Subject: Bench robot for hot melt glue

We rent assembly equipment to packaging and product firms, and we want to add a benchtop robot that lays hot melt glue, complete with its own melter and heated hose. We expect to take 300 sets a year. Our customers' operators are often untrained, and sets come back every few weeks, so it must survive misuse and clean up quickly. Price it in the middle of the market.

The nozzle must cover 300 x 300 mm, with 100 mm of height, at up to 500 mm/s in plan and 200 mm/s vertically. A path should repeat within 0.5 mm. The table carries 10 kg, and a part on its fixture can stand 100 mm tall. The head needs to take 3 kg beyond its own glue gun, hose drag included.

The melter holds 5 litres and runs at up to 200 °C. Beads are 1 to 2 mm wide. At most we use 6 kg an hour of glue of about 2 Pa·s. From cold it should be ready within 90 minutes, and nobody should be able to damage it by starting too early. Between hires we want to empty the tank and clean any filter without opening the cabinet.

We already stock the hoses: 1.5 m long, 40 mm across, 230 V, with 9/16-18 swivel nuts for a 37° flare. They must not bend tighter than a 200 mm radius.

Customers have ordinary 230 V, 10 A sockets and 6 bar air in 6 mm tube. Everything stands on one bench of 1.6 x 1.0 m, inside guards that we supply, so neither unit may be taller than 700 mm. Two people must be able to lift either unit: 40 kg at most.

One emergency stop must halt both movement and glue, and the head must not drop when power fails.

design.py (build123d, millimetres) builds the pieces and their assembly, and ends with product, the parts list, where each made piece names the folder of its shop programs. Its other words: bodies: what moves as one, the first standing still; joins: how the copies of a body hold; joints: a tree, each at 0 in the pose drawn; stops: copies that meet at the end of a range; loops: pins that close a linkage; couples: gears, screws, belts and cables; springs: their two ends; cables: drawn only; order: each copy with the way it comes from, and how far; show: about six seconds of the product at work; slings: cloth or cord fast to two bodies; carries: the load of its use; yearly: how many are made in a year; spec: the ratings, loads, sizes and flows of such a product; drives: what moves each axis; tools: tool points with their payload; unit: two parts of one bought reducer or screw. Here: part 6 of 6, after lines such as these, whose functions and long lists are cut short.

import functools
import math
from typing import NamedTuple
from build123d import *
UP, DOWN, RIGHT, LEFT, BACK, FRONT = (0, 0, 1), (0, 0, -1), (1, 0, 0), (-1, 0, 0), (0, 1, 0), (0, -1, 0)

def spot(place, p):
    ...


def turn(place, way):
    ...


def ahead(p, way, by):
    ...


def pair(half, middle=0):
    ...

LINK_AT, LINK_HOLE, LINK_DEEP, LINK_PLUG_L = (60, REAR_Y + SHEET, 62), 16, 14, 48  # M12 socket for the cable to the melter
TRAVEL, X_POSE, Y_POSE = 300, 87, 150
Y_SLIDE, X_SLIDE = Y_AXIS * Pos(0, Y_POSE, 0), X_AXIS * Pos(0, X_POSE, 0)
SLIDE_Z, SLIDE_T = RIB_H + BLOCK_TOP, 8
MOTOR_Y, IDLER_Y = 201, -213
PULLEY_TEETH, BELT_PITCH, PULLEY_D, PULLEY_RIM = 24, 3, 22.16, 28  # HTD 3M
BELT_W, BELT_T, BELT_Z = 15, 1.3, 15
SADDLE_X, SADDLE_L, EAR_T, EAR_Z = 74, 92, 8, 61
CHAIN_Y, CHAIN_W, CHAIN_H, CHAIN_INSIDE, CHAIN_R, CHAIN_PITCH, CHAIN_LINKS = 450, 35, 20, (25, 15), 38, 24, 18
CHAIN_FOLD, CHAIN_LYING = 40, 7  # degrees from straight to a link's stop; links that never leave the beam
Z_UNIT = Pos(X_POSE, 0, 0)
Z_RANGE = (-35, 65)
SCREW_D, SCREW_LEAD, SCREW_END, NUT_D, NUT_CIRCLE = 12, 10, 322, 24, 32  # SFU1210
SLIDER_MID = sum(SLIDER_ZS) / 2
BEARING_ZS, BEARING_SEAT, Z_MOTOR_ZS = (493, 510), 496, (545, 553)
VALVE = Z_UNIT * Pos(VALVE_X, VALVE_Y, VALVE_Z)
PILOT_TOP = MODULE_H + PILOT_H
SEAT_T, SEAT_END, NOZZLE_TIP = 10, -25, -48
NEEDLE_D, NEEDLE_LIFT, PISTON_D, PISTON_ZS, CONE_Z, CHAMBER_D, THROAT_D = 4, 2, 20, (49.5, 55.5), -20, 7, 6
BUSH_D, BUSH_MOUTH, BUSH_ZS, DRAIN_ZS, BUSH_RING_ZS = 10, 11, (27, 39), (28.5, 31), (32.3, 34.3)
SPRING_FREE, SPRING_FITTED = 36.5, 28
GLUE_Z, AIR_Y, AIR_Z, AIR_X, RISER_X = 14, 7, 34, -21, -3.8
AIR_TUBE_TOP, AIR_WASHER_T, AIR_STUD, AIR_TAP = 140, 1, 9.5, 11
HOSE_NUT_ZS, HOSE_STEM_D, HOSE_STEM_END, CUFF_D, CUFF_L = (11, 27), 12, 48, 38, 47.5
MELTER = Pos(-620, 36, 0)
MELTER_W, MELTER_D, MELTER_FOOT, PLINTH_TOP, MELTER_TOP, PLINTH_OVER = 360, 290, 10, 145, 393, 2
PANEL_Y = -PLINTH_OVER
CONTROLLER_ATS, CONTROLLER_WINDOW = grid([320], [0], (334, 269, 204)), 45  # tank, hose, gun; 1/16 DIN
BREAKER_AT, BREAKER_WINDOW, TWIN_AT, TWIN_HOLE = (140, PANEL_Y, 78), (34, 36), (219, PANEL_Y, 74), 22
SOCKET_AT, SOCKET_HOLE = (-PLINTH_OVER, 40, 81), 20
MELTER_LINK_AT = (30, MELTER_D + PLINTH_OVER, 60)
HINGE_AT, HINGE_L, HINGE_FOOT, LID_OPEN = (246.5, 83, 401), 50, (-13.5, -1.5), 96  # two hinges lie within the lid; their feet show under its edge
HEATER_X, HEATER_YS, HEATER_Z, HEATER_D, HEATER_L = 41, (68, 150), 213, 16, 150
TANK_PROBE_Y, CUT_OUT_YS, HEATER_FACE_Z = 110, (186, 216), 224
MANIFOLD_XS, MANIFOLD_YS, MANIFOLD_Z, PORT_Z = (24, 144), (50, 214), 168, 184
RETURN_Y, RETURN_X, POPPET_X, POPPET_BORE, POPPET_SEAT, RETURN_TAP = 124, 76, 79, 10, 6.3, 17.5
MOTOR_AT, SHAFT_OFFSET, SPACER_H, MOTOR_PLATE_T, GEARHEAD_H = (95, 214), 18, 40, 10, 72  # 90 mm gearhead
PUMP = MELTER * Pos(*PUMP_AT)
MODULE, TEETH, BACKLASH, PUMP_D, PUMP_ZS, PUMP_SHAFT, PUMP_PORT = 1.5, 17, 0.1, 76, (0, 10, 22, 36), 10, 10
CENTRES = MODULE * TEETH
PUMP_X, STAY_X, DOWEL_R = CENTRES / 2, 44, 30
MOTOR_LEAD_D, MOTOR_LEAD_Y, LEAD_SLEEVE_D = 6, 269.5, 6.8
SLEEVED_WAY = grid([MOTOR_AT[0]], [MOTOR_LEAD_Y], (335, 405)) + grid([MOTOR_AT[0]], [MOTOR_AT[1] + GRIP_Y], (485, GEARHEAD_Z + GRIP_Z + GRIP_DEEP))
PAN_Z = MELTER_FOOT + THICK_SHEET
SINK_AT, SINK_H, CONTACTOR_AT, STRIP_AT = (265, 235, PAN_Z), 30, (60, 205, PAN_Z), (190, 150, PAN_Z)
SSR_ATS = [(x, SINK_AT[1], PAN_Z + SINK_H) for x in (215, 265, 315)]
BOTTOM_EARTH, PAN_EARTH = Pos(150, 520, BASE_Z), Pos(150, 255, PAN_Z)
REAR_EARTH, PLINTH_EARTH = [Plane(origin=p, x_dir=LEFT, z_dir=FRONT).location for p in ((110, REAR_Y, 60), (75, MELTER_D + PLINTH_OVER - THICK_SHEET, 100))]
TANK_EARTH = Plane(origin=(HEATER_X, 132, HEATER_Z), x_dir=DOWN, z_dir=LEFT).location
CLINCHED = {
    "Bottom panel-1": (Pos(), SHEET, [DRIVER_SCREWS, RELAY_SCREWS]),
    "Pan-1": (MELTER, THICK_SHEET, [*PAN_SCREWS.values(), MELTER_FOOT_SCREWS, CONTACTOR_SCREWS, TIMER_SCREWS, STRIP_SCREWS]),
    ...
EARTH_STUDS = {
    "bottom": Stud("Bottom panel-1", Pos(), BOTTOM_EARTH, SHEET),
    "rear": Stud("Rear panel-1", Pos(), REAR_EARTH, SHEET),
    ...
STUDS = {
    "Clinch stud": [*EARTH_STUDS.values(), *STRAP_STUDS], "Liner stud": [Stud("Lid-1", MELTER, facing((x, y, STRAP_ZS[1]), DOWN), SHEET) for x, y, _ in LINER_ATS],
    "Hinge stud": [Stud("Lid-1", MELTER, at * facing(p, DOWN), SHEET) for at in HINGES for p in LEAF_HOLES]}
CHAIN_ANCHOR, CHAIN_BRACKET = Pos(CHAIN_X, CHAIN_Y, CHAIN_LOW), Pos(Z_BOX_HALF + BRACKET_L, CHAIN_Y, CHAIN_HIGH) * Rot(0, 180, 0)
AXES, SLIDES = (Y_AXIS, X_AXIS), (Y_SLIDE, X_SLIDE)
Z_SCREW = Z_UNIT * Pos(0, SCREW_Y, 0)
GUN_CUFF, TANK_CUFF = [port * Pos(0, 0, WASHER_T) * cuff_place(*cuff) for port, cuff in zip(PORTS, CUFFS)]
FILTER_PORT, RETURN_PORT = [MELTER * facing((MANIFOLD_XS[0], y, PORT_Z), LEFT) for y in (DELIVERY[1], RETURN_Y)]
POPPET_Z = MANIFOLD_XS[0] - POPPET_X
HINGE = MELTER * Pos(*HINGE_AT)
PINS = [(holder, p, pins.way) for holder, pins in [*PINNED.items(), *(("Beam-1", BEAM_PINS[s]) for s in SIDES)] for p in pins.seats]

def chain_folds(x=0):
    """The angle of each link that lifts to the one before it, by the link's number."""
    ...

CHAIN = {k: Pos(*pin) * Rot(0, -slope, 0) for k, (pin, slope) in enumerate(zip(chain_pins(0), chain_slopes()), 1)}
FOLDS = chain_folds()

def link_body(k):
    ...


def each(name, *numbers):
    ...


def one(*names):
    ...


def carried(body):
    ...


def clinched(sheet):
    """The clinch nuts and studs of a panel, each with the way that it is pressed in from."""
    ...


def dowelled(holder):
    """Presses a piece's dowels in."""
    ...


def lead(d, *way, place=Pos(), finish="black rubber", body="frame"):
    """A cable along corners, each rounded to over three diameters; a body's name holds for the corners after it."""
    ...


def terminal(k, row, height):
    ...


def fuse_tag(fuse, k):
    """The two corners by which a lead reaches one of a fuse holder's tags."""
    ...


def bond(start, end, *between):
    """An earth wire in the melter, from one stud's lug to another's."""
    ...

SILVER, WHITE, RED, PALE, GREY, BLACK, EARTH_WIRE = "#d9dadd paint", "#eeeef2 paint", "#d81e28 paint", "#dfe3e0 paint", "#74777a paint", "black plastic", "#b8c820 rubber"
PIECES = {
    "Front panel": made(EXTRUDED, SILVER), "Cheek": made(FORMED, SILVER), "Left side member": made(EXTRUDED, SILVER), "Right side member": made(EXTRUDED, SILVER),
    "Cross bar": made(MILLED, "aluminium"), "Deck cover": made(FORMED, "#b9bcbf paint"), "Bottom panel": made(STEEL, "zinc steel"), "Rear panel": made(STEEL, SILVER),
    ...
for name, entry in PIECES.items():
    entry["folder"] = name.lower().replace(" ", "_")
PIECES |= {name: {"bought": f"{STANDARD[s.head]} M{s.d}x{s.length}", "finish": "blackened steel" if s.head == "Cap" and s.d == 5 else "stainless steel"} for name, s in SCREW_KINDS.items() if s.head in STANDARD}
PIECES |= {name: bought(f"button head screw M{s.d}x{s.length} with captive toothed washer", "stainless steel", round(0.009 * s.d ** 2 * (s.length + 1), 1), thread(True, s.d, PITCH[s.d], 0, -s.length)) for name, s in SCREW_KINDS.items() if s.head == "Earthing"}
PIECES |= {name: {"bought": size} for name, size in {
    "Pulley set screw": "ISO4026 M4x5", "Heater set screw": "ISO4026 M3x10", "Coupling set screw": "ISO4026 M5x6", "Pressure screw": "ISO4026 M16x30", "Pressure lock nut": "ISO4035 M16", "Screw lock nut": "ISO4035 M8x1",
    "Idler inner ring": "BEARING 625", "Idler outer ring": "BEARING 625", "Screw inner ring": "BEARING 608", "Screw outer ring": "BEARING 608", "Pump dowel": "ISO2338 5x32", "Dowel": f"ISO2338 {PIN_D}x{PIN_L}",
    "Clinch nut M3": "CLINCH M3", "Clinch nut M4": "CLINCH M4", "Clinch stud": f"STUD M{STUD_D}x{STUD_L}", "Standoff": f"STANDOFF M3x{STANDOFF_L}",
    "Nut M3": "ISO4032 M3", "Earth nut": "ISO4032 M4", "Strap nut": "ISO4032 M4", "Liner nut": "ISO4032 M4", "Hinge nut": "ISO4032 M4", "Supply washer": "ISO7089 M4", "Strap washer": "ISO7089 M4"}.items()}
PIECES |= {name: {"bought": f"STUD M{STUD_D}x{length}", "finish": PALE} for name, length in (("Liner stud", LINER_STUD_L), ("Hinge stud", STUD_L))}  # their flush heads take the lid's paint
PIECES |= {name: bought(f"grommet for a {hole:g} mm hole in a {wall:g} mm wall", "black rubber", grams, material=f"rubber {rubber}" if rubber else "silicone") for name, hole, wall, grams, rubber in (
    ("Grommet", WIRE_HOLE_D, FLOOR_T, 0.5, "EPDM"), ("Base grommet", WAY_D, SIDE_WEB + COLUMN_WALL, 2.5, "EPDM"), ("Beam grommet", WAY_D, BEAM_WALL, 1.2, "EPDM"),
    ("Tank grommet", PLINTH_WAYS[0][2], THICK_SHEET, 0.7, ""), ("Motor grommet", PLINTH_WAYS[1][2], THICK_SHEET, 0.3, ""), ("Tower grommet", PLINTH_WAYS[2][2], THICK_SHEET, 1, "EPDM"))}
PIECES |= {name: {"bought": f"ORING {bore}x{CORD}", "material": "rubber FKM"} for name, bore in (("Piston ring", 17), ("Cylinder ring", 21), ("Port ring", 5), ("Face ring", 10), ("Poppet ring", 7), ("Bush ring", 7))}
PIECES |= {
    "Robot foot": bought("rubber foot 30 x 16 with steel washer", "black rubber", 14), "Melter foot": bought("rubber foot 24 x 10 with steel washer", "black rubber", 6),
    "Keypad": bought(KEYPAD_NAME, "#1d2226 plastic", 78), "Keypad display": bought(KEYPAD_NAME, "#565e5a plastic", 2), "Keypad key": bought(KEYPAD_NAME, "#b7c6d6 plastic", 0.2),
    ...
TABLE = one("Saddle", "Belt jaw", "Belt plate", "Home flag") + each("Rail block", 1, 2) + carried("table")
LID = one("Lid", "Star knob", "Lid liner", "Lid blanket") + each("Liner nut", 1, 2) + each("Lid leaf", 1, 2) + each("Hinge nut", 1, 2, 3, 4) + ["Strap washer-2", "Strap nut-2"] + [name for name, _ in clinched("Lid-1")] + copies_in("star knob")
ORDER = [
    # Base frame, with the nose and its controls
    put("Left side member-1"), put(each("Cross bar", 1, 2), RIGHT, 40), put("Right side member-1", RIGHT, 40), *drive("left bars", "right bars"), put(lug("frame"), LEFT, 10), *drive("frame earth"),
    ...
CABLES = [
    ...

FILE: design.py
    # Melter
    *[lead(d, *way, place=MELTER, finish=finish) for d, finish, *way in (
        (7, "black rubber", (120, MELTER_D + PLINTH_OVER - 24, 104), (120, 200, 104), (134, 110, 104), (134, PANEL_Y + 60, 104)),
        (3, EARTH_WIRE, (128, MELTER_D + PLINTH_OVER - 24, 90), (128, 248, 90), (150, 250, 60), (150, 263, 45), (150, 263, PAN_Z + 3.6)),
        (3, EARTH_WIRE, spot(PAN_EARTH, (-1.8, 8.5, 2)), (120, 263.5, PAN_Z + 2), (90, 275, 40), spot(PLINTH_EARTH, (0, 40, 1.8)), spot(PLINTH_EARTH, (0, 11, 1.8))),
        (3, EARTH_WIRE, spot(PAN_EARTH, (1.8, 8.5, 2)), (172, 263.5, PAN_Z + 2), (172, 240, 32), *terminal(1, 1, 40)[::-1]),
        (3, EARTH_WIRE, spot(TANK_EARTH, (0, 8.5, 3.6)), spot(TANK_EARTH, (0, 8.5, 14)), (27, 140, 204), (23, 225, 204), (20, 247.5, 204), (20, 247.5, 136), (36, 238, 136), (75, 262, 136), spot(PLINTH_EARTH, (0, 8.5, 26)), spot(PLINTH_EARTH, (0, 8.5, 3.6))),
        bond("tower bay", "tower"), bond("tank bay", "top", (8, 219, 195), (8, 219, 345)),
        (3, EARTH_WIRE, *[spot(EARTH_STUDS[name].at, p) for name, p in (("tank bay", (0, 11, 1.8)), ("tank bay", (0, 24, 1.8)), ("service", (28, 78, 6)), ("service", (0, 35, 1.8)), ("service", (0, 11, 1.8)))]),
        *[(3, "red rubber", *terminal(8 + 2 * k, 1, 42 + 4 * k), (181 + 5 * k, 182 + 4 * k, 42 + 4 * k), (181 + 5 * k, 228, 64), *fuse_tag(1, k)) for k in (0, 1)],
        (6, "black rubber", (136, PANEL_Y + 60, 56), *terminal(1, -1, 56)[::-1]),
        *[(4, "red rubber", *terminal(7 + 2 * k, 1, 54), (x - 10, 190, 54), (x - 10, y - 19, 54)) for k, (x, y, _) in enumerate(SSR_ATS)],
        *[(5, "grey rubber", (x + 12, 78, z), (x + 12 - 8 * k, 180 - 9 * k, z), (x + 12 - 8 * k, 180 - 9 * k, 128 - 7 * k), (280, 140, 128 - 7 * k), *terminal(10 - k, -1, 110 - 7 * k)[::-1]) for k, (x, _, z) in enumerate(CONTROLLER_ATS)],
        *[(3, "white rubber", (x - 12, 78, z), (x - 10 + 5 * k, 180 - 5 * k, z), (x - 10 + 5 * k, 180 - 5 * k, 100 - 8 * k), (to + 10, 195, 100 - 8 * k), (to + 10, y - 14, 85), (to + 10, y - 14, SINK_H + PAN_Z + 20)) for k, ((x, _, z), (to, y, _)) in enumerate(zip(CONTROLLER_ATS, SSR_ATS))],
        (4, "white rubber", (SSR_ATS[0][0], 249, SINK_H + PAN_Z + 20), (SSR_ATS[0][0], 249, 126), (26, 250, 126), (26, 250, 226), (14, 215, 228), (14, CUT_OUT_YS[0], HEATER_Z + 4), (HEATER_X - 10, CUT_OUT_YS[0], HEATER_Z + 4)),
        *[(3, "white rubber", (HEATER_X - 10, CUT_OUT_YS[0] - 4 * k, HEATER_Z - 3), (18 - 5 * k, CUT_OUT_YS[0] - 4 * k, HEATER_Z - 3), (18 - 5 * k, y + 3, HEATER_Z - 3), (HEATER_X - 10, y + 3, HEATER_Z - 3)) for k, y in enumerate(HEATER_YS[::-1])],
        *[(3, "white rubber", (x, y, z), (9 + 4 * k, y, z), (9 + 4 * k, y + 20, 236 - 4 * k), (15 + 2 * k, 262 - 4 * k, 236 - 4 * k), (15 + 2 * k, 262 - 4 * k, 118 - 5 * k), *terminal(2 + k, 1, 110 - 5 * k)[::-1]) for k, (x, y, z) in enumerate(((HEATER_X - 10, HEATER_YS[0] - 3, HEATER_Z + 3), (HEATER_X - 8, TANK_PROBE_Y, HEATER_Z), (HEATER_X - 10, HEATER_YS[1] - 3, HEATER_Z + 3)))],
        *[(2, "white rubber", (HEATER_X - 10, CUT_OUT_YS[1] + k, HEATER_Z), (18 + k, CUT_OUT_YS[1] + k, HEATER_Z), (24 + k, 261, HEATER_Z - 4), (24 + k, 261, 98), (20 + k, 129, 98), (20 + k, 129, PAN_Z + 52)) for k in pair(1.5)],
        (4, "grey rubber", *terminal(3, -1, 94), (34, 91, 94), (34, 91, PAN_Z + 52)),  # alarm contact and neutral to the timer
        *[(2, "red rubber", (x0, y0, PAN_Z + z0), (x0, y0, 100), (x1, y1, 100), (x1, y1, PAN_Z + z1)) for x0, y0, z0, x1, y1, z1 in ((44, 179, 70, 40, 129, 52), (32, 129, 52, 28, 186, 44), (14, 186, 44, 44, 184, 70))],  # coil circuit
        *[(3, "grey rubber", ahead(MELTER_LINK_AT, (k, -LINK_DEEP, 0), 1), ahead(MELTER_LINK_AT, (k, -LINK_DEEP - 10, 0), 1), (x, y + 10, z), (x, y, z)) for k, x, y, z in ((-3, 21, 230, 48), (3, 44, 239, 60))],  # link
        *[(4, "black rubber", (x, 249, SINK_H + PAN_Z + 20), (x, 249, 95), (x - 30, 200, 88), *terminal(5 + k, 1, 80 + 6 * k)[::-1]) for k, (x, _, _) in enumerate(SSR_ATS[1:])],
        (8, "black rubber", ahead(SOCKET_AT, RIGHT, 16), (70, SOCKET_AT[1], SOCKET_AT[2]), (100, 100, SOCKET_AT[2]), *terminal(4, -1, SOCKET_AT[2])[::-1]),
        (4, "grey rubber", ahead(TWIN_AT, BACK, 48), (TWIN_AT[0], 90, TWIN_AT[2]), (70, 125, 66), (70, CONTACTOR_AT[1] - 34, 66)),
        (3, "red rubber", *terminal(0, 1, 48), (160, 222, 52), *fuse_tag(0, 1)),
        (3, "red rubber", (CONTACTOR_AT[0] + 22.5, 190, 45), (105, 190, 45), (125, 208, 50), *fuse_tag(0, 0)),
        (5, "black rubber", (CONTACTOR_AT[0] + 22.5, 200, 70), (180, 200, 70), (292, 130, 66), (292, PANEL_Y + 100, 66)),
        (MOTOR_LEAD_D, "black silicone", (300, PANEL_Y + 100, 105), (300, 125, 105), (200, 215, 112), (MOTOR_AT[0], 262, 116), (MOTOR_AT[0], 266, 150), (MOTOR_AT[0], MOTOR_LEAD_Y, 320), *SLEEVED_WAY[1:]))],
]

VALVE_COPIES = one(
    "Post foot", "Valve post", "Valve clamp", "Thermal spacer", "Heated block", "Block cover", "Gun heater", "Heater set screw", "Gun probe", "Gun cut-out", "Gun earth lug", "Conduit gland", "Air tube", "Air fitting", "Module body", "Air cylinder", "Stem bush", "Seal gland",
    "Spring sleeve", "Stroke screw", "Stroke knob", "Knob spring", "Closing spring", "Valve seat", "Nozzle", "Nozzle nut", "Cylinder ring", "Bush ring", "Face ring", "Inlet screen", "Nipple washer", "Hose nipple", "Hose nut", "Hose end") + each("U-cup", 1, 2) + each("Port ring", 1, 2) + each("Air washer", 1, 2)
PER_MM = 360 / (PULLEY_TEETH * BELT_PITCH)
NOZZLE_AT = spot(VALVE, (0, 0, NOZZLE_TIP))


def joint(name, kind, parent, body, place, at, axis, span=None, **more):
    return {"name": name, "type": kind, "on": parent, "moves": body, "at": spot(place, at), "axis": axis, **({"range": span} if span else {}), **more}


def rolling(steps):
    """Splits each move of X into lengths under a pitch, with the chain's links as the beam and their stops lay them; the two that stay in the bend close the loop."""
    pose, split = {"x": 0}, []
    for step in steps:
        count = math.ceil(abs(step["move"].get("x", pose["x"]) - pose["x"]) / (0.9 * CHAIN_PITCH))
        for n in range(1, count + 1):
            move = {name: round(pose.get(name, 0) + (to - pose.get(name, 0)) * n / count, 3) for name, to in step["move"].items()}
            move |= {link_body(k): round(fold - FOLDS[k], 3) for k, fold in chain_folds(move["x"]).items() if k not in (CHAIN_LINKS - 3, CHAIN_LINKS - 2)}
            split.append({"move": move, "seconds": round(step["seconds"] / count, 3), "steady": True})
        split += [step] * (not count)
        pose |= step["move"]
    return split


product = {
    "name": "Benchtop hot melt dispensing robot with 5 litre melter",
    "yearly": 300,
    "pieces": PIECES,
    "bodies": {
        "frame": ["Left side member-1"],  # the robot's base and the melter are two units, each on its own feet
        "table": TABLE,
        "carriage": one("Carriage", "Z bed", "Z box", "Z top cap", "Z bottom cap", "Z box floor", "Z cover", "Bearing block", "Retainer", "Z motor plate", "Z stepper", "Z brake", "Solenoid valve", "Tube clip", "Chain bracket")
        + ["Belt jaw-2", "Belt plate-2", "Home flag-2", "Home switch-3"] + each("Rail block", 3, 4) + each("Z rail", 1, 2) + each("Screw outer ring", 1, 2) + each("Buffer", 9, 10, 11, 12) + each("Z buffer post", 1, 2) + dowelled("Carriage-1")[0]["put"] + each("Grommet", 3, 4) + carried("carriage"),
        # Stroke knob, valve clamp, pressure screw and belt tensioners are set by hand, and kept by spring, screws or lock nut; they are drawn as set
        "head": one("Z slider", "Z flag", "Ball nut", "Z plate") + each("Z rail block", 1, 2) + VALVE_COPIES + carried("head"),
        "needle": one("Needle", "Piston", "Piston ring"),
        **{f"{tag} rotor": [f"{name}-{k}" for name in ("Stepper rotor", "Pulley", "Pulley set screw")] for k, tag in ((1, "y"), (2, "x"))},
        **{f"{tag} idler": [f"Idler-{k}"] + each("Idler outer ring", 2 * k - 1, 2 * k) for k, tag in ((1, "y"), (2, "x"))},
        "z screw": one("Ball screw", "Screw spacer", "Screw lock nut", "Z coupling", "Z stepper rotor", "Z brake rotor") + each("Screw inner ring", 1, 2),
        "pump shaft": one("Pump shaft", "Drive gear", "Gear key", "Coupling key", "Pump coupling", "Coupling disc", "Motor coupling", "Gearmotor shaft") + each("Coupling set screw", 1, 2),
        "pump idler": one("Idler gear", "Idler pin"),
        "poppet": one("Return poppet", "Poppet ring"),
        "lid": LID,
        **{link_body(k): each("Cable chain link", k) for k in FOLDS},
    },
    "joins": [
        ["Mains switch-1", "Front panel-1", "snap"], ["Z coupling-1", "Ball screw-1", "clamp"], ["Z coupling-1", "Z stepper rotor-1", "clamp"], ["Idler pin-1", "Idler gear-1", "press"], ["Valve post-1", "Post foot-1", "press"],
        ["Motor lead sleeve-1", "Gearmotor-1", "press"],  # the cord grip squeezes it onto its lead all round
        ["Stroke screw-1", "Stroke knob-1", "glue"],  # a thread set with retaining compound
        ["Floor blanket-1", "Plinth-1", "rests"], ["Gun connector-1", "Tower cap-1", "rests"], *[[name, sheet, "press"] for sheet in dict.fromkeys([*CLINCHED, *(stud.panel for stud in STUDS["Clinch stud"])]) for name, _ in clinched(sheet)],
        *[[name, "Bottom panel-1", "press"] for name in each("Standoff", 1, 2, 3, 4)], *[[name, "Pump base-1", "press"] for name in each("Pump dowel", 1, 2)],
        *[[f"Idler outer ring-{k}", f"Idler-{(k + 1) // 2}", "press"] for k in (1, 2, 3, 4)], *[[name, "Shell top-1", "glue"] for name in each("Lid pad", 1, 2, 3)],
        *[[f"Panel clip-{k}", f"Temperature controller-{k}", "clamp"] for k in (1, 2, 3)],
        *[[f"Dowel-{k}", holder, "press"] for k, (holder, _, _) in enumerate(PINS, 1)], ["Neck seal-1", "Shell top-1", "glue"],
    ],
    "joints": [
        joint("y", "slide", "frame", "table", Y_SLIDE, (0, 0, SLIDE_Z), BACK, (-TRAVEL / 2 - Y_POSE, TRAVEL / 2 - Y_POSE)),
        joint("x", "slide", "frame", "carriage", X_SLIDE, (0, 0, SLIDE_Z), RIGHT, (-TRAVEL / 2 - X_POSE, TRAVEL / 2 - X_POSE)),
        joint("z", "slide", "carriage", "head", Z_SCREW, (0, 0, SLIDER_MID), UP, Z_RANGE),
        joint("needle", "slide", "head", "needle", VALVE, (0, 0, BUSH_ZS[0] + 4), UP, (0, NEEDLE_LIFT)),
        *[joint(f"{tag} {what}", "hinge", "frame", f"{tag} {what}", axis, (0, y, BELT_Z), turn(axis, UP)) for tag, axis in zip("yx", AXES) for what, y in (("rotor", MOTOR_Y), ("idler", IDLER_Y))],
        joint("z screw", "hinge", "carriage", "z screw", Z_SCREW, (0, 0, BEARING_SEAT + 7), UP),
        joint("pump", "hinge", "frame", "pump shaft", PUMP, (0, 0, PUMP_ZS[2]), UP),  # anticlockwise from above: the teeth carry glue round the outside, from the rear port to the front one
        joint("pump idler", "hinge", "frame", "pump idler", PUMP, (CENTRES, 0, PUMP_ZS[2]), UP),
        joint("return valve", "slide", "frame", "poppet", RETURN_PORT, (0, 0, POPPET_Z + 9), LEFT, (0, 2), holds_by="load"),  # glue lifts it until the whole flow passes, well short of the spring's solid length; nothing stops it at 2
        joint("lid", "hinge", "frame", "lid", HINGE, (0, 0, 0), BACK, (0, LID_OPEN), holds_by="hand"),  # open, it leans past upright and hangs on its strap, 1.5 mm clear of the top
        *[joint(link_body(k), "hinge", link_body(k - 1), link_body(k), CHAIN[k], (0, 0, 0), FRONT, (round(-fold, 3), round(CHAIN_FOLD - fold, 3)), limp=True) for k, fold in FOLDS.items()],
    ],
    "loops": [{"between": [link_body(CHAIN_LINKS), "carriage"], "at": spot(Z_UNIT * CHAIN_BRACKET, (0, 0, 0)), "axis": FRONT}],
    "stops": [
        {"joint": "needle", "at": 0, "between": one("Needle", "Valve seat")}, {"joint": "needle", "at": NEEDLE_LIFT, "between": one("Needle", "Stroke screw")},
        {"joint": "return valve", "at": 0, "between": one("Return poppet", "Manifold")}, {"joint": "lid", "at": 0, "between": one("Lid", "Lid pad")},
    ],
    "couples": [
        *[{"follows": f"{tag} rotor", "drive": tag, "ratio": PER_MM, "between": [f"Pulley-{k}", f"Belt jaw-{k}"], "belt": f"Belt-{k}"} for k, tag in ((1, "y"), (2, "x"))],
        *[{"follows": f"{tag} idler", "drive": f"{tag} rotor", "between": [f"Idler-{k}", f"Pulley-{k}"], "belt": f"Belt-{k}"} for k, tag in ((1, "y"), (2, "x"))],
        {"follows": "z screw", "drive": "z", "ratio": -360 / SCREW_LEAD, "between": one("Ball screw", "Ball nut"), "unit": True},
        {"follows": "pump idler", "drive": "pump", "ratio": -1, "between": one("Idler gear", "Drive gear")},
    ],
    "drives": [
        {"joint": "y", "by": ["Stepper-1", "Stepper rotor-1"], "rated": 70, "peak": 105, "speed": 500},
        {"joint": "x", "by": ["Stepper-2", "Stepper rotor-2"], "rated": 70, "peak": 105, "speed": 500},
        {"joint": "z", "by": one("Z stepper", "Z stepper rotor"), "rated": 170, "peak": 310, "speed": 200, "brake": True},
        {"joint": "needle", "by": one("Air cylinder", "Piston"), "rated": 150, "peak": 210, "speed": 200},  # at 5 and 7 bar; air only opens it, and the spring shuts it
        {"joint": "pump", "by": one("Gearmotor", "Gearmotor shaft"), "rated": 11, "peak": 14, "speed": 324},
    ],
    "tools": [{"on": "Nozzle-1", "at": NOZZLE_AT, "payload_kg": 3}, {"on": "Saddle-1", "at": spot(Y_SLIDE, (0, 0, EAR_Z)), "payload_kg": 10}],
    "springs": [
        {"copy": "Closing spring-1", "from": ["needle", spot(VALVE, (0, 0, PISTON_ZS[1]))], "to": ["head", spot(VALVE, (0, 0, PISTON_ZS[1] + SPRING_FITTED))]},
        {"copy": "Closing spring-2", "from": ["poppet", spot(RETURN_PORT, (0, 0, POPPET_Z + 12))], "to": ["frame", spot(RETURN_PORT, (0, 0, POPPET_Z + 12 + SPRING_FITTED))]},
    ],
    "slings": [["Lid strap-1", "frame", "lid"]],
    "cables": CABLES,
    "order": ORDER,

    "show": rolling([
        {"move": {"y": -110, "x": 60, "z": 30, "pump": 270}, "seconds": 1},
        {"move": {"z": -30, "pump": 400}, "seconds": 0.5},
        {"move": {"needle": NEEDLE_LIFT, "pump": 450}, "seconds": 0.2},
        {"move": {"y": -260, "pump": 660}, "seconds": 0.8, "steady": True},
        {"move": {"x": -87, "pump": 920}, "seconds": 1, "steady": True},
        {"move": {"y": -110, "pump": 1130}, "seconds": 0.8, "steady": True},
        {"move": {"x": 60, "pump": 1390}, "seconds": 1, "steady": True},
        {"move": {"needle": 0, "pump": 1440}, "seconds": 0.2},
        {"move": {"y": 0, "x": 0, "z": 0}, "seconds": 1},
    ]),
    "carries": [{"on": ["Saddle-1"], "newtons": 100}],  # on the user's fixture plate, which is screwed to the saddle's ears
    "spec": {
        "grams": 62000,
        "volts": 230, "watts": 2300,  # 1950 for the melter and 350 for the robot, each on its own cord
        "hot": {"Tank heater-1": 200, "Tank heater-2": 200, "Gun heater-1": 200},
        "flows": [
            {"of": "hot melt glue", "bar": 26, "in": spot(GUN_CUFF, (0, 0, CUFF_L - 3)), "out": ahead(NOZZLE_AT, UP, 1), "open": {"needle": NEEDLE_LIFT}, "shut": {"needle": 0}, "bore": 0.8},
            {"of": "hot melt glue", "bar": 26, "in": spot(PUMP, (PUMP_X, -PUMP_PORT, 5)), "out": spot(TANK_CUFF, (0, 0, CUFF_L - 3)), "bore": 4},
            {"of": "hot melt glue", "bar": 26, "in": spot(PUMP, (PUMP_X, -PUMP_PORT, 5)), "out": spot(MELTER, (POPPET_X + 4, RETURN_Y, PORT_Z)), "bore": 4},
            {"of": "air", "bar": 6, "in": spot(VALVE, (AIR_X, AIR_Y, AIR_TUBE_TOP + 27)), "out": spot(VALVE, (RISER_X, AIR_Y, PILOT_TOP - 1)), "bore": 1.5},
        ],
    },
}
